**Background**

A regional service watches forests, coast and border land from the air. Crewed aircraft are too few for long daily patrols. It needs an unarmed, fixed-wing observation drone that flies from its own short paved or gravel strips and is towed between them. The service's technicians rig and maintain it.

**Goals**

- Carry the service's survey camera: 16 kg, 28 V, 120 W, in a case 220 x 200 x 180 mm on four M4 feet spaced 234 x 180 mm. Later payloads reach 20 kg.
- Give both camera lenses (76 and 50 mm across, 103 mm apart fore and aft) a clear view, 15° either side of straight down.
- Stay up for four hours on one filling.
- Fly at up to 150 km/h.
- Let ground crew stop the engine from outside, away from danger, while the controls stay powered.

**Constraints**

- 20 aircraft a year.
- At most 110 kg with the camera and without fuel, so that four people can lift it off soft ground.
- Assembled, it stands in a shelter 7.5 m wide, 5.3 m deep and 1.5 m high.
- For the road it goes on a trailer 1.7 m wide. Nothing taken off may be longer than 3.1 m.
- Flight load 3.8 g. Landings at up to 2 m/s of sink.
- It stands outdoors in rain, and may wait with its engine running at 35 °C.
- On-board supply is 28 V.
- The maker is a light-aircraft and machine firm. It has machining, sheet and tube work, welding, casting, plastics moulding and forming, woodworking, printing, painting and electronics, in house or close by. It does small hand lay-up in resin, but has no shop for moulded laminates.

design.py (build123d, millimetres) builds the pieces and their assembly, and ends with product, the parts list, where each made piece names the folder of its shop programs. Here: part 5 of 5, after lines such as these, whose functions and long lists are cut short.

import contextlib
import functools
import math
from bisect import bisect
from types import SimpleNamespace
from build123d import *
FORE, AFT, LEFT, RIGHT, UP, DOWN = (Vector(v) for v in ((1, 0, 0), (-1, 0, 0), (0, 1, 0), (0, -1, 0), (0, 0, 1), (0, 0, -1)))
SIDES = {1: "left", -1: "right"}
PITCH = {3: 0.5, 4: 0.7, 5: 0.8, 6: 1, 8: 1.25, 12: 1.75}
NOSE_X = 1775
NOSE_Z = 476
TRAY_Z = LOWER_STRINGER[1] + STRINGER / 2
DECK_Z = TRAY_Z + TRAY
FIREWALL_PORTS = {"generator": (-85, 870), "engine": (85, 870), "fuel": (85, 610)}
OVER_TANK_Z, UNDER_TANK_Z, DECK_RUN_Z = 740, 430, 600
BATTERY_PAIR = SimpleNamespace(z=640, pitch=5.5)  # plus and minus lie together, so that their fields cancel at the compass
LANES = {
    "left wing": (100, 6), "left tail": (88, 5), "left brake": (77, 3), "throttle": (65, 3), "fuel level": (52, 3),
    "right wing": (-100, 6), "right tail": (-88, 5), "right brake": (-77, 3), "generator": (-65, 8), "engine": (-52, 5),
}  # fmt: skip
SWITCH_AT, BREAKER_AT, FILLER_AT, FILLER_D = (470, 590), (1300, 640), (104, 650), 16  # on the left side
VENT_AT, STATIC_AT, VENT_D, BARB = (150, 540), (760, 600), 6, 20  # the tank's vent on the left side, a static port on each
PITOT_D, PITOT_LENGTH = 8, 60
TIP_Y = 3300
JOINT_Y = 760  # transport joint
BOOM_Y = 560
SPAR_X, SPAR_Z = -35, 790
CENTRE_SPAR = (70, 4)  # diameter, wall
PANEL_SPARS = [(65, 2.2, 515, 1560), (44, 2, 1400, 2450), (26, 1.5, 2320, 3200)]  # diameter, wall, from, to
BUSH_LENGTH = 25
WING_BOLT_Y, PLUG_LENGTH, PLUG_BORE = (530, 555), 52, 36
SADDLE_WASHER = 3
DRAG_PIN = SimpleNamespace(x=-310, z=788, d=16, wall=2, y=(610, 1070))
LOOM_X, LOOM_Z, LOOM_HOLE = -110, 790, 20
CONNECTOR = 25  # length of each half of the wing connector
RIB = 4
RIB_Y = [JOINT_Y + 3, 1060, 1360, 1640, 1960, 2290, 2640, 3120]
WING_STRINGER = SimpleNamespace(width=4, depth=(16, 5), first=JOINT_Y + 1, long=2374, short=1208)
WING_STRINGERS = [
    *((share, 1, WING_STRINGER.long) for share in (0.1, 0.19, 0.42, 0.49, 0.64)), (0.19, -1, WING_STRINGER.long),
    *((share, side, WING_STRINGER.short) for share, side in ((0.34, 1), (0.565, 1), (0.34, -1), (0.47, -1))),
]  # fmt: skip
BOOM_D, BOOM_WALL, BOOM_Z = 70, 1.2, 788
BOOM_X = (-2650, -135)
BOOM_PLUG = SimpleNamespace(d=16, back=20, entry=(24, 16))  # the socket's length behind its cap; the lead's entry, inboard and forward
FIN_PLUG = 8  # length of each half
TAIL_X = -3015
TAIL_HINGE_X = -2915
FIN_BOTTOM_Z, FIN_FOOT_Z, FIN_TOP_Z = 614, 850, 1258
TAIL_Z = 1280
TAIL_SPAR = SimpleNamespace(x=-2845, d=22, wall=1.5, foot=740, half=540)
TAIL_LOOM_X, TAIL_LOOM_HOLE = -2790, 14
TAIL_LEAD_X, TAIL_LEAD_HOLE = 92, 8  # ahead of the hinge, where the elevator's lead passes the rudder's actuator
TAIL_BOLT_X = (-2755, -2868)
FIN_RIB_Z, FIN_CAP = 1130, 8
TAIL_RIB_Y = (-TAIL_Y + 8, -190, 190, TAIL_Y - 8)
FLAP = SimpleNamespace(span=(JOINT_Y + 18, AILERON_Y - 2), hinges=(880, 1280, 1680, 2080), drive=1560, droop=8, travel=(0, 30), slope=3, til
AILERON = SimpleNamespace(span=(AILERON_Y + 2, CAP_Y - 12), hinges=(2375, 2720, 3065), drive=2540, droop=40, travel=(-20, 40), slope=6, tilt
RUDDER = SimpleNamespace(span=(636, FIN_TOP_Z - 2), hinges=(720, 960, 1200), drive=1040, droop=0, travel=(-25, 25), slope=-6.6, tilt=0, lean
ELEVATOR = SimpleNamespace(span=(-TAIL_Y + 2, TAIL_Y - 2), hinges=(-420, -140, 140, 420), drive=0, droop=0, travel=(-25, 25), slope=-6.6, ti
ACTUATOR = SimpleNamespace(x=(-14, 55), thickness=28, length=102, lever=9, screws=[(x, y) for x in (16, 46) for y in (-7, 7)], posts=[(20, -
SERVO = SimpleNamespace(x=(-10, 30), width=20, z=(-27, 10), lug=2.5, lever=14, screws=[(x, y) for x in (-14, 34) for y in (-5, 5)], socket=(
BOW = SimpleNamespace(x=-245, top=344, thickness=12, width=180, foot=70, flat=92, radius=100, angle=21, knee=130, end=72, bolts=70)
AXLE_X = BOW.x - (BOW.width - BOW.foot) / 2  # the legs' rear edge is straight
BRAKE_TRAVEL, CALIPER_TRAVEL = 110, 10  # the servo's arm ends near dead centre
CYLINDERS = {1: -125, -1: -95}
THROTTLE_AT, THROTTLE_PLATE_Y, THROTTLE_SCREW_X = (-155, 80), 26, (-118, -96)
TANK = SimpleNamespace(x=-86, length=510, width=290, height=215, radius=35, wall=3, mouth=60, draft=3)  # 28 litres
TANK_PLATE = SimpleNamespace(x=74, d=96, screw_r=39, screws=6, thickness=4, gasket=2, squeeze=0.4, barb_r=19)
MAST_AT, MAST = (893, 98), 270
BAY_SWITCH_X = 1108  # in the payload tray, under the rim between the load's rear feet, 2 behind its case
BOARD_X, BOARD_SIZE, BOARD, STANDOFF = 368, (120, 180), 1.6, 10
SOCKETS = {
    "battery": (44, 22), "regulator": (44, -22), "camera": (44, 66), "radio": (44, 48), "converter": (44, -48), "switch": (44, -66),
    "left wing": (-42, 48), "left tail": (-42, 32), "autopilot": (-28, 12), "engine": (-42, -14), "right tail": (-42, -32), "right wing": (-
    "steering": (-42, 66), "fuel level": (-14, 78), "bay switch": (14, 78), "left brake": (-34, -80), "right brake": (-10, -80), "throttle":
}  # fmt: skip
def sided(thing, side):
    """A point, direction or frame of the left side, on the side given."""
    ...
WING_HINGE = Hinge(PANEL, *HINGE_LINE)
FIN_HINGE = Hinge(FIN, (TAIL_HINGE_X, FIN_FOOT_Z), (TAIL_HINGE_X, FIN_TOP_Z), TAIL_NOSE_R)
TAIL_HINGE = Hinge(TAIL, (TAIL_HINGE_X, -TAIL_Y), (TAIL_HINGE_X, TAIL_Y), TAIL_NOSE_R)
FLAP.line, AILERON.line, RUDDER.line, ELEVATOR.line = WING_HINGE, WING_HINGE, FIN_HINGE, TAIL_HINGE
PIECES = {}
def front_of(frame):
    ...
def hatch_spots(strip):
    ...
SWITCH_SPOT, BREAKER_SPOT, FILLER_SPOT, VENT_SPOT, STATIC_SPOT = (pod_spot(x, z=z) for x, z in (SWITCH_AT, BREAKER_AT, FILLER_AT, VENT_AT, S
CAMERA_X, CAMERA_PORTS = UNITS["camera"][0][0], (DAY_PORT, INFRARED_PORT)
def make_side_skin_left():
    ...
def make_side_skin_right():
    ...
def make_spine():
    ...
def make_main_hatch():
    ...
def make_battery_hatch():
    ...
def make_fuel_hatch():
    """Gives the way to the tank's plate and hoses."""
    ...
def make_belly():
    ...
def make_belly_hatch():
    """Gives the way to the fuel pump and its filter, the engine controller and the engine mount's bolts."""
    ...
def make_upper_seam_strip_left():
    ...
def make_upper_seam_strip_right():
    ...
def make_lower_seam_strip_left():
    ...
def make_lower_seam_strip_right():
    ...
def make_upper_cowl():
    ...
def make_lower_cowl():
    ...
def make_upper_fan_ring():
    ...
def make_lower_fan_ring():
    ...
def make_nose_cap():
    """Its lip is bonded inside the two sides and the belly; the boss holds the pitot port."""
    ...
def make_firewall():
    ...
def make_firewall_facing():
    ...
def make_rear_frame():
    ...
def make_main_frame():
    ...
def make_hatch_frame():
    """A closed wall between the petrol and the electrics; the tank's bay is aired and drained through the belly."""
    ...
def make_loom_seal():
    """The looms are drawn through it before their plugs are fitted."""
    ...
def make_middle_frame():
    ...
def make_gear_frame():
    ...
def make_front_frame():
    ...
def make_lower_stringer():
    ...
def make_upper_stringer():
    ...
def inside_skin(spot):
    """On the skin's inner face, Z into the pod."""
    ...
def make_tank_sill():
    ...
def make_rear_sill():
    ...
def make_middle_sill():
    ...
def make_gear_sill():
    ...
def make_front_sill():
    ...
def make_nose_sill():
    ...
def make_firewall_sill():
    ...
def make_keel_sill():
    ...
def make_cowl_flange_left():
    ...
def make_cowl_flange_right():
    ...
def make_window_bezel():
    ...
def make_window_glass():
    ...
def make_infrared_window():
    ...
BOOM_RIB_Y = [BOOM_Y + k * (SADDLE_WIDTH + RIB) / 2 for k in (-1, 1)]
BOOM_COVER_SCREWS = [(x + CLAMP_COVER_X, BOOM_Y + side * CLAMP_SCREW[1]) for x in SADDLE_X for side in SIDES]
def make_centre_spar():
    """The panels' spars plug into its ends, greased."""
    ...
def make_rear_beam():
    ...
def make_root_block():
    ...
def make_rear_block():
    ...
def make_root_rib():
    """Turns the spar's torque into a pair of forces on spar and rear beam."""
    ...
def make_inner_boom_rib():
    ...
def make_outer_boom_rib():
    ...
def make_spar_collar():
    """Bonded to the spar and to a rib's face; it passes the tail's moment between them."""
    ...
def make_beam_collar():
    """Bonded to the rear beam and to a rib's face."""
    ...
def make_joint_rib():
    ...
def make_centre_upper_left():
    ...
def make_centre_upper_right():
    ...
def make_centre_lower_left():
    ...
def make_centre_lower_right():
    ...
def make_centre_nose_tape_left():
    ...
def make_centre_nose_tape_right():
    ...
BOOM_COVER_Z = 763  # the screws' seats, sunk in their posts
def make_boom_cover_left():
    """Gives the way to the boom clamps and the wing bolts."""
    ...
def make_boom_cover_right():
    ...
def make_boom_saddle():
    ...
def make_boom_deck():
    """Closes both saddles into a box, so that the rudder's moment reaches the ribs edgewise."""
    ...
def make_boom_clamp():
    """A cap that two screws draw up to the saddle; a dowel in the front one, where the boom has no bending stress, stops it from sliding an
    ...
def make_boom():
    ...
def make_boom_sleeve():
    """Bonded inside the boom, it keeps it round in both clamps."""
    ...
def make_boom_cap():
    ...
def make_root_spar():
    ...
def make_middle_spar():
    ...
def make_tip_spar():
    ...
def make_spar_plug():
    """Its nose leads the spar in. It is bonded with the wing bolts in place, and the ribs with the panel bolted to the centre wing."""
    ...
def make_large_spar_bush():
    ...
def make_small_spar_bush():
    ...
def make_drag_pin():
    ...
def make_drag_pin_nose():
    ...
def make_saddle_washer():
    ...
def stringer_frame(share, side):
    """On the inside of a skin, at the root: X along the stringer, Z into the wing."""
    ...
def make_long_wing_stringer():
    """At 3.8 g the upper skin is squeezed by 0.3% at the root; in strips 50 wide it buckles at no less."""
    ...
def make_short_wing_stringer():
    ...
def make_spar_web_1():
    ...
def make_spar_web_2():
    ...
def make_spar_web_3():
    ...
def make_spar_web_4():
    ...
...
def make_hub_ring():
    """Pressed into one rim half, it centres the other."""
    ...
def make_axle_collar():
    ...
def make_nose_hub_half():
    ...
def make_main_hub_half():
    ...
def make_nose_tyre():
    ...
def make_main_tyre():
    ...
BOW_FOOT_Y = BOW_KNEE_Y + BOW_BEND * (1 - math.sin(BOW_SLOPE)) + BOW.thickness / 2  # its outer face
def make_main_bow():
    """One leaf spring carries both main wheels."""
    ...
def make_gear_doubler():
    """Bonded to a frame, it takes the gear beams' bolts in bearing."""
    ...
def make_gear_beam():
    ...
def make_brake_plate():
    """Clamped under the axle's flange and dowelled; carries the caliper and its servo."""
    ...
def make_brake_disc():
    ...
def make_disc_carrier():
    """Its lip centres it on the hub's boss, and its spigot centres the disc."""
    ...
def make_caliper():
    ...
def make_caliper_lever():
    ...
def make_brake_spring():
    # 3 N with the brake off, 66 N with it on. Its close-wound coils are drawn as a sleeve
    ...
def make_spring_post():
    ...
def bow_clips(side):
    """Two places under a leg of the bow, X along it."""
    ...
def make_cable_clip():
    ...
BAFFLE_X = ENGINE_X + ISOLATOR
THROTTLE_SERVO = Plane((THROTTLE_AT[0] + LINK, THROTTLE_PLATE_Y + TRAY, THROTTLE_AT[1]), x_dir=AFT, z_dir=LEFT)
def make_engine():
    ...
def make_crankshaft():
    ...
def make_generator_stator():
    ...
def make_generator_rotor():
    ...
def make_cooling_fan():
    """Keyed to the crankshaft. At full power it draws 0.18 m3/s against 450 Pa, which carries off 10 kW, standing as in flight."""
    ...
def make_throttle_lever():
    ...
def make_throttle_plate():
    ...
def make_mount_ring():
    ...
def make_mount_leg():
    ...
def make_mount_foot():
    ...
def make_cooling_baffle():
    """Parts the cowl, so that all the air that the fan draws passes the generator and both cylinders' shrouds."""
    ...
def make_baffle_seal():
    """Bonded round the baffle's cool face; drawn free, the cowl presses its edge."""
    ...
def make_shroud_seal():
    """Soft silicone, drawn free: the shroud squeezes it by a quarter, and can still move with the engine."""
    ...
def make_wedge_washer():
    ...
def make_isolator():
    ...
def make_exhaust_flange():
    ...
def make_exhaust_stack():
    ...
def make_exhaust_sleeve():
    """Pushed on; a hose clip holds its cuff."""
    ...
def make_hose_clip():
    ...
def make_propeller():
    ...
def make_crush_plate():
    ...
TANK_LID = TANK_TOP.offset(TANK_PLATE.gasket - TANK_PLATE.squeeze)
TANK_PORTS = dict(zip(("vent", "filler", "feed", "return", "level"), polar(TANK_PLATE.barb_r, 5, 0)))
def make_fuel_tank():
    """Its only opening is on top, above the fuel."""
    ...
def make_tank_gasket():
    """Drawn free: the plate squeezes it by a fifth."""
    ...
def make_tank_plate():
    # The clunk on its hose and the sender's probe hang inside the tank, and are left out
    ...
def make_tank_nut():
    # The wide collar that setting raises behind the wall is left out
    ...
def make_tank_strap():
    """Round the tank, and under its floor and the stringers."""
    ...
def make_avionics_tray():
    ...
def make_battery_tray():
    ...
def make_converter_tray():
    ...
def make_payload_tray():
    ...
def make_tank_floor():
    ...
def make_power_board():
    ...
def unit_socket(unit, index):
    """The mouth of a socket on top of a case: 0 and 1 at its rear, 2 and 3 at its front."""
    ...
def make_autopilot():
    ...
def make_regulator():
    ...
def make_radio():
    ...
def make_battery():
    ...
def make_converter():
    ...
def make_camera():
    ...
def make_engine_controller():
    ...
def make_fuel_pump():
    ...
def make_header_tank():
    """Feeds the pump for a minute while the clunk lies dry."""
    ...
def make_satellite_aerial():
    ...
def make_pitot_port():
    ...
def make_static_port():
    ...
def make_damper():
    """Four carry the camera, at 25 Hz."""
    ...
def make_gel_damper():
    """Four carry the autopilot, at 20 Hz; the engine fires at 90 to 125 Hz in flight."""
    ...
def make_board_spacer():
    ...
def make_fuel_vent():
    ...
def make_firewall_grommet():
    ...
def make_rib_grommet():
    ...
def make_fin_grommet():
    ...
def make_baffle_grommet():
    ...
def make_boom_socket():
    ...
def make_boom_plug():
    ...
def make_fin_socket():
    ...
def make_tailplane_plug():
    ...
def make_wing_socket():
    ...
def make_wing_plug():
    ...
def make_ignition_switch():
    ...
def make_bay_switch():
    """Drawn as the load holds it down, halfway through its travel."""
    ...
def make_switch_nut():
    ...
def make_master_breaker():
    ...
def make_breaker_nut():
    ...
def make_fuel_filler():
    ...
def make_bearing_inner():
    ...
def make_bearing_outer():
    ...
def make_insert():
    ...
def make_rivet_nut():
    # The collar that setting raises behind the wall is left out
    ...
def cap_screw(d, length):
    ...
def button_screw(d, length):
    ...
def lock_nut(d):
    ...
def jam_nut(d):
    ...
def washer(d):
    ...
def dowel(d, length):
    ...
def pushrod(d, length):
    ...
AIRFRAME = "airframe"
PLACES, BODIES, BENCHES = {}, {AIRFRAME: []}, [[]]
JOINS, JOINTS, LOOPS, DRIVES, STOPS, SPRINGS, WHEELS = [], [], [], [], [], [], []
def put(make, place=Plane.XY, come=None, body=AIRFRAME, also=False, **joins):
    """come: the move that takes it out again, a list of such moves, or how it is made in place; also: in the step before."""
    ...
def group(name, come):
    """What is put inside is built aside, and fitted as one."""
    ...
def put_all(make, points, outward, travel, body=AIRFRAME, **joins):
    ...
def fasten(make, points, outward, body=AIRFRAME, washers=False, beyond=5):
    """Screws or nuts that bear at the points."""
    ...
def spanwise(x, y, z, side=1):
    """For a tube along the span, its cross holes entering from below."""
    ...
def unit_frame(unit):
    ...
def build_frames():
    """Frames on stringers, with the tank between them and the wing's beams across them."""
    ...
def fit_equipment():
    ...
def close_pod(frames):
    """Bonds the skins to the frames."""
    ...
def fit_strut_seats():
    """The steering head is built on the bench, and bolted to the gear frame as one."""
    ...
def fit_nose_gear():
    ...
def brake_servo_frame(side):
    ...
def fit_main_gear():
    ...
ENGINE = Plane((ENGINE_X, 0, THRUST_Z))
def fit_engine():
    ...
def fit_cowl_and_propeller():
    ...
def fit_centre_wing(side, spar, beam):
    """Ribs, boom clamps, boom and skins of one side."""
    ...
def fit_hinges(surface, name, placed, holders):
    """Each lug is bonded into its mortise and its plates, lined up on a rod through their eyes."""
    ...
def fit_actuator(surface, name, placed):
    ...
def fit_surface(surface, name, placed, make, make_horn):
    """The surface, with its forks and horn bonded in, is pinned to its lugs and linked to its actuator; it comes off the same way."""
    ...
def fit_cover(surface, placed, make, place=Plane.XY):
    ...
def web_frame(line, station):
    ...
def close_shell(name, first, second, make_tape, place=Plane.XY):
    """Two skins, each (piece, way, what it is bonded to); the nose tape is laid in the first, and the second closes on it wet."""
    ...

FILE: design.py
def fit_wing_panel(side, boom_cover):
    out, hand = LEFT * side, SIDES[side]
    placed = functools.partial(sided, side=side)
    upper, lower, tape, tip, flap, aileron, flap_cover, aileron_cover = {
        1: (make_wing_upper_left, make_wing_lower_left, make_wing_nose_tape_left, make_wing_tip_left, make_flap_left, make_aileron_left, make_flap_cover_left, make_aileron_cover_left),
        -1: (make_wing_upper_right, make_wing_lower_right, make_wing_nose_tape_right, make_wing_tip_right, make_flap_right, make_aileron_right, make_flap_cover_right, make_aileron_cover_right),
    }[side]
    surfaces = [(FLAP, f"{hand} flap", flap, make_flap_rib, flap_cover), (AILERON, f"{hand} aileron", aileron, make_aileron_rib, aileron_cover)]
    rib_makers = (make_wing_rib_1, make_wing_rib_2, make_wing_rib_3, make_wing_rib_4, make_wing_rib_5, make_wing_rib_6, make_wing_rib_7, make_wing_rib_8)
    web_makers = (make_spar_web_1, make_spar_web_2, make_spar_web_3, make_spar_web_4, make_spar_web_5, make_spar_web_6)
    with group(f"{hand} wing panel", out * 300):
        root = spanwise(SPAR_X, PANEL_SPARS[0][2], SPAR_Z, side)
        spars = [put(make_root_spar, root)]
        put(make_spar_plug, root, out * -70, glue=spars[0])
        for index, make, bush in ((1, make_middle_spar, make_large_spar_bush), (2, make_tip_spar, make_small_spar_bush)):
            with group(f"{hand} {make.title.lower()}", out * 200):
                spars.append(put(make, spanwise(SPAR_X, PANEL_SPARS[index][2], SPAR_Z, side)))
                for y in (PANEL_SPARS[index - 1][3] - BUSH_LENGTH, PANEL_SPARS[index][2]):
                    put(bush, spanwise(SPAR_X, y, SPAR_Z, side), out * -200, glue=spars[-2:])
        ribs = [put(make, Pos(out * y), out * (TIP_Y - y), glue=spars[spar_at(y)]) for make, y in zip(rib_makers, RIB_Y)]
        drag_pin = spanwise(DRAG_PIN.x, DRAG_PIN.y[0], DRAG_PIN.z, side)
        put(make_drag_pin_nose, drag_pin, out * -30, glue=put(make_drag_pin, drag_pin, out * -600, glue=ribs[:2]))
        put(make_wing_plug, Plane((LOOM_X, side * JOINT_Y, LOOM_Z), z_dir=out), out * 20, glue=ribs[0])
        with group(f"{hand} rear spar", AFT * 400):
            frame = placed(web_frame(WING_HINGE, WING_WEB_SPAN[0]))
            web = put(make_wing_rear_spar, Plane(frame.origin, x_dir=frame.x_dir * side, z_dir=frame.z_dir), glue=ribs)
            ribs += [put(make_rib, placed(WING_HINGE.frame(surface.drive)), frame.x_dir * 20, glue=web) for surface, _, _, make_rib, _ in surfaces]
            for surface, name, *_ in surfaces:
                fit_actuator(surface, name, placed)
        for surface, name, *_ in surfaces:
            fit_hinges(surface, name, placed, [web] * len(surface.hinges))
        bearers = {1: [web, *ribs], -1: [web, *ribs[: len(RIB_Y)]]}
        for make, y in zip(web_makers, RIB_Y):
            bearers[1].append(put(make, Plane((SPAR_X, 0, 0), x_dir=FORE * side), UP * 60, glue=spars[spar_at(y)]))
        for share, face, length in WING_STRINGERS:
            frame, make = placed(stringer_frame(share, face)), make_long_wing_stringer if length == WING_STRINGER.long else make_short_wing_stringer
            bearers[face].append(put(make, frame, frame.z_dir * -40, glue=[rib for rib, y in zip(ribs, RIB_Y) if y < WING_STRINGER.first + length]))
        close_shell(f"{hand} wing", (lower, DOWN * 100, bearers[-1]), (upper, UP * 100, bearers[1]), tape)
        put(tip, placed(TIP_FRAME), out * 80, glue=spars[-1])
        for surface, name, make, _, cover in surfaces:
            fit_cover(surface, placed, cover)
            fit_surface(surface, name, placed, make, make_wing_horn)
    seats = [(SPAR_X, side * y, SPAR_Z - CENTRE_SPAR[0] / 2 - SADDLE_WASHER) for y in WING_BOLT_Y]
    put_all(make_saddle_washer, seats, UP, -40)
    fasten(cap_screw(8, 25), seats, DOWN)
    put(boom_cover, come=DOWN * 80)
    fasten(cap_screw(4, 16), [(x, side * y, BOOM_COVER_Z) for x, y in BOOM_COVER_SCREWS], DOWN, beyond=40)


def on_fin(frame, side):
    return Plane(frame.origin + LEFT * side * BOOM_Y, x_dir=frame.x_dir, z_dir=frame.z_dir)


def fit_fin(side, boom):
    name, placed = f"{SIDES[side]} rudder", functools.partial(on_fin, side=side)
    here = placed(Plane.XY)
    level = lambda z: placed(Plane((0, 0, z), x_dir=FORE, z_dir=RIGHT))
    with group(f"{SIDES[side]} fin", AFT * 160):
        foot = put(make_fin_foot, here, glue=boom)
        post = put(make_fin_post, placed(Plane((TAIL_SPAR.x, 0, TAIL_SPAR.foot))), UP * 140, glue=foot)
        ribs = [put(make, frame, UP * 250, glue=post) for make, frame in ((make_rudder_rib, placed(FIN_HINGE.frame(RUDDER.drive))), (make_fin_rib, level(FIN_RIB_Z)), (make_fin_cap, level(FIN_TOP_Z - FIN_CAP / 2)))]
        if side < 0:  # the elevator's lead climbs the right fin
            put(make_fin_socket, placed(Plane((TAIL_LOOM_X, 0, FIN_TOP_Z - FIN_PLUG))), UP * 20, glue=ribs[-1])
            put(make_fin_grommet, placed(Plane((TAIL_HINGE_X + TAIL_LEAD_X, 0, RUDDER.drive - RIB / 2))), UP * 20, snap=ribs[0])
        web = put(make_fin_rear_spar, placed(web_frame(FIN_HINGE, FIN_SPAN[0])), AFT * 40, glue=ribs)
        fit_actuator(RUDDER, name, placed)
        fit_hinges(RUDDER, name, placed, [foot, web, web])
        close_shell(f"{SIDES[side]} fin", (make_fin_skin_right, RIGHT * 60, [foot, web, *ribs]), (make_fin_skin_left, LEFT * 60, [foot, web, *ribs[1:]]), make_fin_nose_tape, here)
        fit_cover(RUDDER, placed, make_rudder_cover, here)
        fit_surface(RUDDER, name, placed, make_rudder, make_tail_horn)


def fit_tailplane():
    placed = functools.partial(sided, side=1)
    with group("tailplane", UP * 60):
        spar = put(make_tail_spar, spanwise(TAIL_SPAR.x, -TAIL_SPAR.half, TAIL_Z))
        ribs = [put(make_elevator_rib, TAIL_HINGE.frame(ELEVATOR.drive), LEFT * 600, glue=spar)]
        ribs += [put(make_tail_rib, Pos(0, y, 0), LEFT * math.copysign(400, y), glue=spar) for y in sorted(TAIL_RIB_Y, key=abs)]
        web = put(make_tail_rear_spar, web_frame(TAIL_HINGE, TAIL_SPAN[0]), AFT * 40, glue=ribs)
        fit_actuator(ELEVATOR, "elevator", placed)
        fit_hinges(ELEVATOR, "elevator", placed, [web] * len(ELEVATOR.hinges))
        close_shell("tailplane", (make_tail_upper, UP * 60, [web, *ribs]), (make_tail_lower, DOWN * 60, [web, *ribs[1:]]), make_tail_nose_tape)
        put(make_tail_tip_left, come=LEFT * 60, glue=spar)
        tip = put(make_tail_tip_right, come=RIGHT * 60, glue=spar)
        put(make_tailplane_plug, Pos(TAIL_LOOM_X, -BOOM_Y, FIN_TOP_Z), DOWN * 20, glue=tip)
        fit_cover(ELEVATOR, placed, make_elevator_cover)
        fit_surface(ELEVATOR, "elevator", placed, make_elevator, make_tail_horn)
    fasten(cap_screw(5, 35), [(x, side * BOOM_Y, TAIL_BOLT_Z) for x in TAIL_BOLT_X for side in SIDES], UP)


def build_aircraft():
    frames, beams = build_frames()
    fit_strut_seats()
    fit_equipment()
    fit_engine()
    close_pod(frames)
    fit_nose_gear()
    fit_main_gear()
    fit_cowl_and_propeller()
    for side in SIDES:
        boom, cover = fit_centre_wing(side, *beams)
        fit_fin(side, boom)
        fit_wing_panel(side, cover)
    fit_tailplane()
    for make, way, thicker in ((make_main_hatch, UP * 300, 0), (make_battery_hatch, UP * 300, 0), (make_fuel_hatch, UP * 300, 0.05), (make_belly_hatch, DOWN * 150, 0.15)):  # as formed, under their screws
        put(make, come=way)
        for spot in hatch_spots(make.title.lower()):
            fasten(button_screw(4, 10), [spot.offset(thicker).origin], spot.z_dir)


def copies(make):
    return [place * make() for place in PLACES[make.title]]

def piece_list():
    """The pieces' entries; a bought unit's gets its tapped holes."""
    entries = {}
    for title in PLACES:
        make, entry = PIECES[title]
        tapped = [hole for hole in getattr(make(), "holes", ()) if hole.kind == "tap" and "bought" in entry]
        threads = entry.get("threads", []) + [{"male": False, "d": hole.d, "pitch": PITCH[hole.d], "from": hole.at, "to": hole.at + hole.way * hole.depth} for hole in tapped]
        entries[title] = {**entry, **({"threads": threads} if threads else {})}
    return entries


def joint_tree(body=AIRFRAME):
    return [each for entry in JOINTS if entry["on"] == body for each in (entry, *joint_tree(entry["moves"]))]


# ======== Looms and hoses
def cable(d, *corners, finish="black rubber"):
    """A run on the airframe, with its corners rounded."""
    corners = [Vector(corner) for corner in corners]
    legs = [b - a for a, b in zip(corners, corners[1:])]
    ways = [leg.normalized() for leg in legs]
    through = [(corners[0], ways[0])]
    for k, corner in enumerate(corners[1:-1]):
        room = min(legs[i].length * (0.9 if i in (0, len(legs) - 1) else 0.48) for i in (k, k + 1))
        back = min(4 * d, room)
        through += [(corner - ways[k] * back, ways[k]), (corner + ways[k + 1] * back, ways[k + 1])]
    return {"d": d, "finish": finish, "through": [[AIRFRAME, point, way] for point, way in (*through, (corners[-1], ways[-1]))]}


def from_board(socket, z):
    """Up from one of the board's sockets to z."""
    x, y = SOCKETS[socket]
    return Vector(BOARD_X + x, y, DECK_Z + STANDOFF + BOARD), Vector(BOARD_X + x, y, z)


def into_unit(unit, index, level):
    """Into a unit's socket from level, which is z, or x on the firewall."""
    frame = unit_frame(unit)
    mouth = frame.from_local_coords(unit_socket(unit, index))
    return mouth + frame.z_dir * (level - mouth.dot(frame.z_dir)), mouth


def into_actuator(frame, lead=30):
    mouth = frame.from_local_coords(ACTUATOR.socket)
    return mouth - frame.z_dir * lead, mouth


def into_servo(frame, lead=22):
    mouth = frame.from_local_coords(SERVO.socket)
    return mouth - frame.x_dir * lead, mouth


def through_firewall(port, dy=0, ahead=-640, behind=36):
    """Straight through the firewall and the baffle."""
    y, z = FIREWALL_PORTS[port]
    return (ahead, y + dy, z), (BAFFLE_X - behind, y + dy, z)


def over_tank(lane, end):
    """Aft through the loom seal, and over the tank as far as x = end."""
    return [Vector(x, LANES[lane][0], OVER_TANK_Z) for x in (front_of("hatch") + 50, end)]


def aft_from_board(socket, end):
    return *from_board(socket, OVER_TANK_Z), *over_tank(socket, end)


def side_looms(side):
    """Wing, tail and brake of one side."""
    hand, at = SIDES[side], lambda x, y, z: Vector(x, side * y, z)

    def to_root(socket, x):
        return *aft_from_board(f"{hand} {socket}", x), at(x, 160, LOOM_Z)

    def down_boom(offset):
        return at(BOOM_X[1] - BOOM_PLUG.back, BOOM_Y + offset, BOOM_Z), at(TAIL_LOOM_X + offset, BOOM_Y + 2.5 * offset, BOOM_Z), at(TAIL_LOOM_X + offset, BOOM_Y, FIN_FOOT_Z + 20)

    plug = at(LOOM_X, JOINT_Y + CONNECTOR, LOOM_Z)
    behind, under_bow = BOW.x - BOW.width / 2 - 6, [clip.from_local_coords((x, 0, 4)) for clip, x in zip(bow_clips(side), (-22, 22))]
    looms = [
        cable(6, *to_root("wing", LOOM_X + 3.5), at(LOOM_X + 3.5, JOINT_Y - CONNECTOR, LOOM_Z)),
        cable(4, plug + AFT * 3, at(LOOM_X - 3, RIB_Y[2] + 35, LOOM_Z), *into_actuator(sided(actuator_frame(FLAP), side))),
        cable(4, plug + FORE * 3, at(LOOM_X + 3, RIB_Y[5] + 40, LOOM_Z), *into_actuator(sided(actuator_frame(AILERON), side))),
        cable(5, *to_root("tail", LOOM_X - 3.5), at(LOOM_X - 3.5, BOOM_RIB_Y[0] + 14, LOOM_Z), at(BOOM_X[1] + BOOM_PLUG.entry[1], BOOM_Y - BOOM_PLUG.entry[0], BOOM_Z)),
        cable(4, *down_boom(3), *into_actuator(on_fin(actuator_frame(RUDDER), side), 20)),
        cable(3, *aft_from_board(f"{hand} brake", -170), at(-300, 165, OVER_TANK_Z), at(-300, 165, 460), at(behind, 110, 410), at(behind, 110, 312),
              *under_bow, under_bow[-1] + AFT * 55, at(AXLE_X - 100, BOW_FOOT_Y - 30, 235), at(AXLE_X - 126, BOW_FOOT_Y + 20, 205), *into_servo(brake_servo_frame(side), 40)),
    ]  # fmt: skip
    if side < 0:
        beside = TAIL_HINGE_X + TAIL_LEAD_X
        up_fin = [at(x, BOOM_Y, z) for x, z in ((beside, 915), (beside, RUDDER.drive + 20), (TAIL_LOOM_X, FIN_RIB_Z - 22), (TAIL_LOOM_X, FIN_TOP_Z - FIN_PLUG))]
        looms.append(cable(4, *down_boom(-3), *up_fin))
        looms.append(cable(4, at(TAIL_LOOM_X, BOOM_Y, FIN_TOP_Z + FIN_PLUG), at(TAIL_LOOM_X, BOOM_Y, TAIL_Z), at(TAIL_LOOM_X, 170, TAIL_Z), *into_actuator(actuator_frame(ELEVATOR), 20)))
    return looms


def pod_looms():
    engine = lambda x, y, z: ENGINE.from_local_coords((x, y, z))
    steering, switch = from_board("steering", 570), SWITCH_SPOT.offset(-18).origin
    into_breaker = lambda x: [BREAKER_SPOT.from_local_coords((x, 0, z)) for z in (-75, -36.5)]
    hose = dict(finish="#d9b23a rubber")  # FKM, 5 x 8 on barbs of 6 and 7 x 11 on the filler's; the ear clamp on each barb is left out
    static = lambda side, way: [sided(inside_skin(STATIC_SPOT), side).from_local_coords((way * reach, 0, BARB / 2)) for reach in (BARB / 2, 2 * BARB)]
    beside_tank = TANK.width / 2 + 19

    def to_nose(pole):
        """Plus (1) under minus, from the board and round the camera's left side to the breaker."""
        z = BATTERY_PAIR.z - pole * BATTERY_PAIR.pitch / 2
        return *(point + FORE * 3.6 * pole for point in from_board("battery", z)), (1020, 22, z), (1080, 108, z), (1220, 120, z)

    def from_tank(port, z=785):
        barb = TANK_LID.from_local_coords((*TANK_PORTS[port], BARB))
        return barb, Vector(barb.X, barb.Y, z)

    def under_tank(port, side):
        """Down beside the tank and aft under it, away from the looms."""
        start = from_tank(port)
        return *start, *((start[0].X, side * beside_tank, z) for z in (start[1].Z, UNDER_TANK_Z)), *((x, side * 42, UNDER_TANK_Z) for x in (-30, -520))

    return [
        cable(5, *to_nose(-1), (1360, 108, 695), (1360, -50, 695), *into_unit("battery", 0, 690)),
        cable(5, *to_nose(1), *into_breaker(-5), finish="#b3261e rubber"),
        cable(5, *into_breaker(5)[::-1], (1345, 112, 680), *into_unit("battery", 1, 690), finish="#b3261e rubber"),
        cable(8, *from_board("regulator", DECK_RUN_Z), *into_unit("regulator", 1, DECK_RUN_Z), finish="#b3261e rubber"),
        cable(8, engine(5, -12, 53), engine(5, -18, 110), *through_firewall("generator")[::-1], *over_tank("generator", -430)[::-1], *into_unit("regulator", 0, OVER_TANK_Z), finish="#e07b1a rubber"),
        cable(5, *from_board("autopilot", DECK_RUN_Z - 15), *into_unit("autopilot", 3, DECK_RUN_Z - 15)),
        cable(4, *from_board("radio", DECK_RUN_Z - 20), *into_unit("radio", 0, DECK_RUN_Z - 20)),
        cable(5, *from_board("converter", 640), *into_unit("converter", 0, 640)),
        cable(5, *from_board("camera", 745), *into_unit("camera", 1, 745)),
        cable(4, *into_unit("radio", 1, 735)[::-1], *into_unit("camera", 0, 735)),
        cable(3, *into_unit("autopilot", 2, 680)[::-1], (MAST_AT[0] - 40, MAST_AT[1], 680), (MAST_AT[0] - 5, MAST_AT[1], 680)),
        cable(3, *from_board("switch", 625), (switch.X, switch.Y - 50, 625), switch + RIGHT * 20, switch),
        cable(4, *steering, (steering[0].X, -145, steering[1].Z), (760, -145, steering[1].Z), (760, -145, 411), (900, -112, 411), (995, -112, 411), *into_actuator(STEERING_ACTUATOR)),
        cable(3, *from_board("bay switch", 570), (BOARD_X + SOCKETS["bay switch"][0], 145, 570), (760, 145, 570), (760, 145, 411), (900, 112, 411), (1000, 112, 411), (BAY_SWITCH_X, 0, 440), (BAY_SWITCH_X, 0, TRAY_Z - 15)),
        cable(5, *aft_from_board("engine", -430), *into_unit("controller", 0, -620)),
        cable(4, *into_unit("controller", 2, -630)[::-1], *into_unit("pump", 3, -630)),
        cable(5, *into_unit("controller", 3, -640)[::-1], *through_firewall("engine", -1.5), engine(-35, -30, 125), engine(-90, -30, 90), engine(-110, -10, 85), engine(THROTTLE_AT[0] + 22, -10, 85)),
        cable(3, *aft_from_board("throttle", -430), *through_firewall("engine", 2.5, behind=18), engine(-12, 20, 110), *into_servo(Plane(ENGINE.location * THROTTLE_SERVO.location), 16)),
        *(cable(5, engine(x, side * 186, 11), engine(x, side * 186, 50), engine(x, side * 170, 66), engine(-180, side * 90, 66), engine(-180, side * 44, 66), engine(-180, side * 44, 33)) for side, x in CYLINDERS.items()),
        cable(3, *aft_from_board("fuel level", 150), *from_tank("level", 765)[::-1]),
        cable(2, TANK_LID.from_local_coords((TANK_PLATE.d / 4, TANK_PLATE.d / 2 - 8, TANK_PLATE.thickness)), (TANK_PLATE.x + 45, 70, 765), (TANK_PLATE.x + 45, beside_tank, 765), *(FILLER_SPOT.from_local_coords((11, 0, z)) for z in (-75, -4.5)), finish="#3c8c3c rubber"),
        cable(8, *under_tank("feed", 1), *into_unit("header", 3, -585), **hose),
        cable(8, *into_unit("header", 0, -590)[::-1], *into_unit("pump", 0, -590), **hose),
        cable(8, *under_tank("return", -1), *into_unit("pump", 1, -550), **hose),
        cable(8, *into_unit("pump", 2, -620)[::-1], *through_firewall("fuel", ahead=-620), engine(-40, 30, -110), engine(-60, 0, -85), engine(-60, 0, -55), **hose),
        cable(11, *from_tank("filler", 800), (FILLER_AT[0], beside_tank, 800), *(FILLER_SPOT.offset(z).origin for z in (-76, -32.5)), **hose),
        cable(8, *from_tank("vent", 830), (VENT_AT[0], 100, 830), (VENT_AT[0], beside_tank, 770), *(inside_skin(VENT_SPOT).offset(z).origin for z in (70, BARB)), **hose),
        cable(4, *static(1, 1), *static(-1, 1)[::-1], finish="clear"),
        cable(4, *static(1, -1), (620, 135, DECK_RUN_Z + 10), (300, 135, DECK_RUN_Z + 10), *into_unit("autopilot", 1, DECK_RUN_Z + 10), finish="clear"),
        cable(4, *into_unit("autopilot", 0, DECK_RUN_Z)[::-1], (330, -112, DECK_RUN_Z + 20), (1560, -117, DECK_RUN_Z - 20), (1650, 0, NOSE_Z), (NOSE_X - 0.5 - PITOT_LENGTH, 0, NOSE_Z), finish="clear"),
    ]  # fmt: skip


if __name__ == "__main__":
    build_aircraft()
    assembly = Compound(children=[
        *copies(make_side_skin_left),  # Side skin left
        *copies(make_side_skin_right),  # Side skin right
        *copies(make_spine),  # Spine
        *copies(make_main_hatch),  # Main hatch
        *copies(make_battery_hatch),  # Battery hatch
        *copies(make_fuel_hatch),  # Fuel hatch
        *copies(make_belly),  # Belly
        *copies(make_belly_hatch),  # Belly hatch
        *copies(make_upper_seam_strip_left),  # Upper seam strip left
        *copies(make_upper_seam_strip_right),  # Upper seam strip right
        *copies(make_lower_seam_strip_left),  # Lower seam strip left
        *copies(make_lower_seam_strip_right),  # Lower seam strip right
        *copies(make_upper_cowl),  # Upper cowl
        *copies(make_lower_cowl),  # Lower cowl
        *copies(make_upper_fan_ring),  # Upper fan ring
        *copies(make_lower_fan_ring),  # Lower fan ring
        *copies(make_nose_cap),  # Nose cap
        *copies(make_firewall),  # Firewall
        *copies(make_firewall_facing),  # Firewall facing
        *copies(make_rear_frame),  # Rear frame
        *copies(make_main_frame),  # Main frame
        *copies(make_hatch_frame),  # Hatch frame
        *copies(make_loom_seal),  # Loom seal
        *copies(make_middle_frame),  # Middle frame
        *copies(make_gear_frame),  # Gear frame
        *copies(make_front_frame),  # Front frame
        *copies(make_lower_stringer),  # Lower stringer
        *copies(make_upper_stringer),  # Upper stringer
        *copies(make_tank_sill),  # Tank sill
        *copies(make_rear_sill),  # Rear sill
        *copies(make_middle_sill),  # Middle sill
        *copies(make_gear_sill),  # Gear sill
        *copies(make_front_sill),  # Front sill
        *copies(make_nose_sill),  # Nose sill
        *copies(make_firewall_sill),  # Firewall sill
        *copies(make_keel_sill),  # Keel sill
        *copies(make_cowl_flange_left),  # Cowl flange left
        *copies(make_cowl_flange_right),  # Cowl flange right
        *copies(make_window_bezel),  # Window bezel
        *copies(make_window_glass),  # Window glass
        *copies(make_infrared_window),  # Infrared window
        *copies(make_centre_spar),  # Centre spar
        *copies(make_rear_beam),  # Rear beam
        *copies(make_root_block),  # Root block
        *copies(make_rear_block),  # Rear block
        *copies(make_root_rib),  # Root rib
        *copies(make_inner_boom_rib),  # Inner boom rib
        *copies(make_outer_boom_rib),  # Outer boom rib
        *copies(make_spar_collar),  # Spar collar
        *copies(make_beam_collar),  # Beam collar
        *copies(make_joint_rib),  # Joint rib
        *copies(make_centre_upper_left),  # Centre upper left
        *copies(make_centre_upper_right),  # Centre upper right
        *copies(make_centre_lower_left),  # Centre lower left
        *copies(make_centre_lower_right),  # Centre lower right
        *copies(make_centre_nose_tape_left),  # Centre nose tape left
        *copies(make_centre_nose_tape_right),  # Centre nose tape right
        *copies(make_boom_cover_left),  # Boom cover left
        *copies(make_boom_cover_right),  # Boom cover right
        *copies(make_boom_saddle),  # Boom saddle
        *copies(make_boom_deck),  # Boom deck
        *copies(make_boom_clamp),  # Boom clamp
        *copies(make_boom),  # Boom
        *copies(make_boom_sleeve),  # Boom sleeve
        *copies(make_boom_cap),  # Boom cap
        *copies(make_root_spar),  # Root spar
        *copies(make_middle_spar),  # Middle spar
        *copies(make_tip_spar),  # Tip spar
        *copies(make_spar_plug),  # Spar plug
        *copies(make_large_spar_bush),  # Large spar bush
        *copies(make_small_spar_bush),  # Small spar bush
        *copies(make_drag_pin),  # Drag pin
        *copies(make_drag_pin_nose),  # Drag pin nose
        *copies(make_saddle_washer),  # Saddle washer
        *copies(make_long_wing_stringer),  # Long wing stringer
        *copies(make_short_wing_stringer),  # Short wing stringer
        *copies(make_spar_web_1),  # Spar web 1
        *copies(make_spar_web_2),  # Spar web 2
        *copies(make_spar_web_3),  # Spar web 3
        *copies(make_spar_web_4),  # Spar web 4
        *copies(make_spar_web_5),  # Spar web 5
        *copies(make_spar_web_6),  # Spar web 6
        *copies(make_wing_rib_1),  # Wing rib 1
        *copies(make_wing_rib_2),  # Wing rib 2
        *copies(make_wing_rib_3),  # Wing rib 3
        *copies(make_wing_rib_4),  # Wing rib 4
        *copies(make_wing_rib_5),  # Wing rib 5
        *copies(make_wing_rib_6),  # Wing rib 6
        *copies(make_wing_rib_7),  # Wing rib 7
        *copies(make_wing_rib_8),  # Wing rib 8
        *copies(make_wing_rear_spar),  # Wing rear spar
        *copies(make_wing_upper_left),  # Wing upper left
        *copies(make_wing_upper_right),  # Wing upper right
        *copies(make_wing_lower_left),  # Wing lower left
        *copies(make_wing_lower_right),  # Wing lower right
        *copies(make_wing_nose_tape_left),  # Wing nose tape left
        *copies(make_wing_nose_tape_right),  # Wing nose tape right
        *copies(make_wing_tip_left),  # Wing tip left
        *copies(make_wing_tip_right),  # Wing tip right
        *copies(make_fin_foot),  # Fin foot
        *copies(make_fin_post),  # Fin post
        *copies(make_fin_rib),  # Fin rib
        *copies(make_fin_cap),  # Fin cap
        *copies(make_fin_rear_spar),  # Fin rear spar
        *copies(make_fin_skin_left),  # Fin skin left
        *copies(make_fin_skin_right),  # Fin skin right
        *copies(make_tail_spar),  # Tail spar
        *copies(make_tail_rib),  # Tail rib
        *copies(make_tail_rear_spar),  # Tail rear spar
        *copies(make_tail_upper),  # Tail upper
        *copies(make_tail_lower),  # Tail lower
        *copies(make_tail_nose_tape),  # Tail nose tape
        *copies(make_fin_nose_tape),  # Fin nose tape
        *copies(make_tail_tip_left),  # Tail tip left
        *copies(make_tail_tip_right),  # Tail tip right
        *copies(make_flap_left),  # Flap left
        *copies(make_flap_right),  # Flap right
        *copies(make_aileron_left),  # Aileron left
        *copies(make_aileron_right),  # Aileron right
        *copies(make_rudder),  # Rudder
        *copies(make_elevator),  # Elevator
        *copies(make_hinge_lug),  # Hinge lug
        *copies(make_hinge_plate),  # Hinge plate
        *copies(make_hinge_fork),  # Hinge fork
        *copies(make_hinge_pin),  # Hinge pin
        *copies(make_hinge_clip),  # Hinge clip
        *copies(make_wing_horn),  # Wing horn
        *copies(make_tail_horn),  # Tail horn
        *copies(make_flap_rib),  # Flap rib
        *copies(make_aileron_rib),  # Aileron rib
        *copies(make_rudder_rib),  # Rudder rib
        *copies(make_elevator_rib),  # Elevator rib
        *copies(make_flap_cover_left),  # Flap cover left
        *copies(make_flap_cover_right),  # Flap cover right
        *copies(make_aileron_cover_left),  # Aileron cover left
        *copies(make_aileron_cover_right),  # Aileron cover right
        *copies(make_rudder_cover),  # Rudder cover
        *copies(make_elevator_cover),  # Elevator cover
        *copies(make_actuator),  # Actuator
        *copies(make_actuator_lever),  # Actuator lever
        *copies(make_servo),  # Servo
        *copies(make_servo_arm),  # Servo arm
        *copies(make_rod_end),  # Rod end
        *copies(make_rod_end_ball),  # Rod end ball
        *copies(make_nose_strut),  # Nose strut
        *copies(make_nose_piston),  # Nose piston
        *copies(make_piston_ring),  # Piston ring
        *copies(make_strut_gland),  # Strut gland
        *copies(make_rod_wiper),  # Rod wiper
        *copies(make_nose_buffer),  # Nose buffer
        *copies(make_slot_sleeve),  # Slot sleeve
        *copies(make_shock_body),  # Shock body
        *copies(make_shock_rod),  # Shock rod
        *copies(make_spring_pin),  # Spring pin
        *copies(make_nose_spring),  # Nose spring
        *copies(make_strut_bush),  # Strut bush
        *copies(make_strut_seat),  # Strut seat
        *copies(make_steering_seat),  # Steering seat
        *copies(make_strut_doubler),  # Strut doubler
        *copies(make_steering_plate),  # Steering plate
        *copies(make_steering_arm),  # Steering arm
        *copies(make_fork_crown),  # Fork crown
        *copies(make_fork_leg),  # Fork leg
        *copies(make_nose_axle),  # Nose axle
        *copies(make_main_axle),  # Main axle
        *copies(make_hub_spacer),  # Hub spacer
        *copies(make_hub_ring),  # Hub ring
        *copies(make_axle_collar),  # Axle collar
        *copies(make_nose_hub_half),  # Nose hub half
        *copies(make_main_hub_half),  # Main hub half
        *copies(make_nose_tyre),  # Nose tyre
        *copies(make_main_tyre),  # Main tyre
        *copies(make_main_bow),  # Main bow
        *copies(make_gear_doubler),  # Gear doubler
        *copies(make_gear_beam),  # Gear beam
        *copies(make_brake_plate),  # Brake plate
        *copies(make_brake_disc),  # Brake disc
        *copies(make_disc_carrier),  # Disc carrier
        *copies(make_caliper),  # Caliper
        *copies(make_caliper_lever),  # Caliper lever
        *copies(make_brake_spring),  # Brake spring
        *copies(make_spring_post),  # Spring post
        *copies(make_cable_clip),  # Cable clip
        *copies(make_engine),  # Engine
        *copies(make_crankshaft),  # Crankshaft
        *copies(make_generator_stator),  # Generator stator
        *copies(make_generator_rotor),  # Generator rotor
        *copies(make_cooling_fan),  # Cooling fan
        *copies(make_throttle_lever),  # Throttle lever
        *copies(make_throttle_plate),  # Throttle plate
        *copies(make_mount_ring),  # Mount ring
        *copies(make_mount_leg),  # Mount leg
        *copies(make_mount_foot),  # Mount foot
        *copies(make_cooling_baffle),  # Cooling baffle
        *copies(make_baffle_seal),  # Baffle seal
        *copies(make_shroud_seal),  # Shroud seal
        *copies(make_wedge_washer),  # Wedge washer
        *copies(make_isolator),  # Isolator
        *copies(make_exhaust_flange),  # Exhaust flange
        *copies(make_exhaust_stack),  # Exhaust stack
        *copies(make_exhaust_sleeve),  # Exhaust sleeve
        *copies(make_hose_clip),  # Hose clip
        *copies(make_propeller),  # Propeller
        *copies(make_crush_plate),  # Crush plate
        *copies(make_fuel_tank),  # Fuel tank
        *copies(make_tank_gasket),  # Tank gasket
        *copies(make_tank_plate),  # Tank plate
        *copies(make_tank_nut),  # Tank nut
        *copies(make_tank_strap),  # Tank strap
        *copies(make_avionics_tray),  # Avionics tray
        *copies(make_battery_tray),  # Battery tray
        *copies(make_converter_tray),  # Converter tray
        *copies(make_payload_tray),  # Payload tray
        *copies(make_tank_floor),  # Tank floor
        *copies(make_power_board),  # Power board
        *copies(make_autopilot),  # Autopilot
        *copies(make_regulator),  # Regulator
        *copies(make_radio),  # Radio
        *copies(make_battery),  # Battery
        *copies(make_converter),  # Converter
        *copies(make_camera),  # Camera
        *copies(make_engine_controller),  # Engine controller
        *copies(make_fuel_pump),  # Fuel pump
        *copies(make_header_tank),  # Header tank
        *copies(make_satellite_aerial),  # Satellite aerial
        *copies(make_pitot_port),  # Pitot port
        *copies(make_static_port),  # Static port
        *copies(make_damper),  # Damper
        *copies(make_gel_damper),  # Gel damper
        *copies(make_board_spacer),  # Board spacer
        *copies(make_fuel_vent),  # Fuel vent
        *copies(make_firewall_grommet),  # Firewall grommet
        *copies(make_rib_grommet),  # Rib grommet
        *copies(make_fin_grommet),  # Fin grommet
        *copies(make_baffle_grommet),  # Baffle grommet
        *copies(make_boom_socket),  # Boom socket
        *copies(make_boom_plug),  # Boom plug
        *copies(make_fin_socket),  # Fin socket
        *copies(make_tailplane_plug),  # Tailplane plug
        *copies(make_wing_socket),  # Wing socket
        *copies(make_wing_plug),  # Wing plug
        *copies(make_ignition_switch),  # Ignition switch
        *copies(make_bay_switch),  # Bay switch
        *copies(make_switch_nut),  # Switch nut
        *copies(make_master_breaker),  # Master breaker
        *copies(make_breaker_nut),  # Breaker nut
        *copies(make_fuel_filler),  # Fuel filler
        *copies(make_bearing_inner),  # Bearing inner
        *copies(make_bearing_outer),  # Bearing outer
        *copies(make_insert),  # Insert
        *copies(make_rivet_nut),  # Rivet nut
        *copies(button_screw(4, 10)),  # Button screw M4x10
        *copies(button_screw(4, 12)),  # Button screw M4x12
        *copies(button_screw(4, 16)),  # Button screw M4x16
        *copies(button_screw(5, 10)),  # Button screw M5x10
        *copies(button_screw(5, 16)),  # Button screw M5x16
        *copies(button_screw(6, 16)),  # Button screw M6x16
        *copies(button_screw(8, 16)),  # Button screw M8x16
        *copies(cap_screw(3, 8)),  # Cap screw M3x8
        *copies(cap_screw(3, 12)),  # Cap screw M3x12
        *copies(cap_screw(3, 16)),  # Cap screw M3x16
        *copies(cap_screw(4, 8)),  # Cap screw M4x8
        *copies(cap_screw(4, 12)),  # Cap screw M4x12
        *copies(cap_screw(4, 16)),  # Cap screw M4x16
        *copies(cap_screw(4, 20)),  # Cap screw M4x20
        *copies(cap_screw(4, 30)),  # Cap screw M4x30
        *copies(cap_screw(5, 12)),  # Cap screw M5x12
        *copies(cap_screw(5, 16)),  # Cap screw M5x16
        *copies(cap_screw(5, 35)),  # Cap screw M5x35
        *copies(cap_screw(6, 16)),  # Cap screw M6x16
        *copies(cap_screw(6, 20)),  # Cap screw M6x20
        *copies(cap_screw(6, 30)),  # Cap screw M6x30
        *copies(cap_screw(6, 65)),  # Cap screw M6x65
        *copies(cap_screw(8, 16)),  # Cap screw M8x16
        *copies(cap_screw(8, 25)),  # Cap screw M8x25
        *copies(cap_screw(8, 30)),  # Cap screw M8x30
        *copies(dowel(4, 12)),  # Dowel 4x12
        *copies(dowel(6, 12)),  # Dowel 6x12
        *copies(dowel(6, 16)),  # Dowel 6x16
        *copies(dowel(6, 40)),  # Dowel 6x40
        *copies(jam_nut(4)),  # Jam nut M4
        *copies(lock_nut(3)),  # Lock nut M3
        *copies(lock_nut(4)),  # Lock nut M4
        *copies(lock_nut(6)),  # Lock nut M6
        *copies(lock_nut(8)),  # Lock nut M8
        *copies(lock_nut(12)),  # Lock nut M12
        *copies(pushrod(4, 46)),  # Pushrod M4x46
        *copies(pushrod(4, 90)),  # Pushrod M4x90
        *copies(washer(6)),  # Washer M6
        *copies(washer(8)),  # Washer M8
        *copies(washer(12)),  # Washer M12
    ])

    def surfaces(flap, roll, yaw, pitch):
        """Joint values for deflections from the faired position."""
        move = {"elevator": pitch}
        for side, hand in SIDES.items():
            move |= {f"{hand} flap": flap - FLAP.droop, f"{hand} aileron": side * roll - AILERON.droop, f"{hand} rudder": yaw}
        return move

    def brakes(on):
        return {"left brake": -BRAKE_TRAVEL * on, "right brake": BRAKE_TRAVEL * on, "left caliper lever": CALIPER_TRAVEL * on, "right caliper lever": CALIPER_TRAVEL * on}

    product = {
        "name": "Twin-boom pusher observation drone",
        "yearly": 20,
        "pieces": piece_list(),
        "bodies": BODIES,
        # The pod's seams are lapped by strips and the leading edges by tapes; the hatches bed on sealant that is formed in place and isn't drawn
        # Every structural screw without a lock nut or wedge washers goes in with threadlocker, which isn't listed
        "joins": JOINS,
        "joints": joint_tree(),
        "stops": STOPS,
        "loops": LOOPS,
        "springs": SPRINGS,
        # Air loads: a flap asks 5.5 N m fully down at 30 m/s; ailerons, rudders and elevator 4 N m at most at 47 m/s.
        # A brake asks 0.85 N m of its servo on the way, and 0.2 N m when it is held.
        "drives": DRIVES,
        "rolls": {"along": FORE, "wheels": WHEELS},
        "balances": True,  # it flies; on the ground it stands on its three wheels
        # In flight the payload bay carries 16 to 20 kg, camera or ballast on the same four holes, for a centre of gravity at 26 to 33% of the mean chord.
        # With the bay empty the centre of gravity is still 60 mm ahead of the main wheels.
        # Spars and gear are sized for 150 kg, 3.8 g and a landing at 2 m/s: the splayed bow then bears 350 MPa, and at 3 m/s it would pass its yield of 480 MPa.
        "carries": [{"on": ["Tank floor-1", "Tank floor-2"], "newtons": 210}, {"on": ["Payload tray-1"], "newtons": 200}],
        "tools": [{"on": "Payload tray-1", "at": (CAMERA_X, 0, DECK_Z), "payload_kg": 20}],
        # Rails: generator 1200 W -> regulator, set to 30 A -> 28 V bus, buffered by the 25.9 V 40 Ah battery behind the 35 A master breaker; converter -> 7.4 V, 20 A.
        # Fuses, 28 V: each wing and each tail loom 5 A, steering 3 A, converter 7.5 A, payload 7.5 A, engine 5 A, radio 3 A, two feeds of 2 A to the autopilot; 7.4 V: 5 A a servo.
        # Flap and aileron actuators, 2 A peak each, with driver and position sensor inside: 28 V and an RS-485 pair for each wing, by its loom and blind-mate plug.
        # Rudder and elevator actuators: the same, by the tail looms inside the booms, plugged at their roots; the elevator's lead climbs the right fin to a blind-mate plug.
        # Steering actuator: the same unit, on 28 V and a pulse line.
        # Throttle and brake servos, 5 A at stall, with driver and potentiometer inside: 7.4 V and a pulse line each from the autopilot.
        # Engine controller: 28 V and CAN; it works the ignition, the injector, the fuel pump and the engine's sensors. The engine is started from outside, at its propeller.
        # Stop: the outside switch and the autopilot's stop line are in series with the relay that feeds controller and pump; the controls stay powered.
        # Bay switch: the autopilot reads it through the board before a start, and keeps its stop line open while the bay is empty.
        # Autopilot: satellite aerial by coaxial lead, pitot and static ports by hose, radio and fuel level through the board. Camera: 28 V from the board, video to the radio.
        # The ties that lace the looms to frames and stringers, and the plugs at the board and the units, are left out
        "cables": [*pod_looms(), *side_looms(1), *side_looms(-1)],
        "order": BENCHES[0],
        "show": [
            {"move": {**surfaces(0, 20, 25, -25), **brakes(1), "nose steering": 30, "propeller": 360}, "seconds": 1.3},
            {"move": {**surfaces(30, -20, -25, 25), "nose steering": -30, "throttle": 40, "nose spring": 30, "propeller": 1440}, "seconds": 1.4},
            {"move": {**surfaces(15, 0, 0, 0), "nose steering": 0, **brakes(0), "throttle": 80, "propeller": 2880}, "seconds": 0.9},
            {"move": {"roll": 2500, "elevator": -15, "nose spring": 0, "propeller": 9000}, "seconds": 2.6, "steady": True},
        ],
        "spec": {"size": [NOSE_X - TAIL_X, 2 * TIP_Y, 1300], "grams": 110000, "volts": 28},
    }
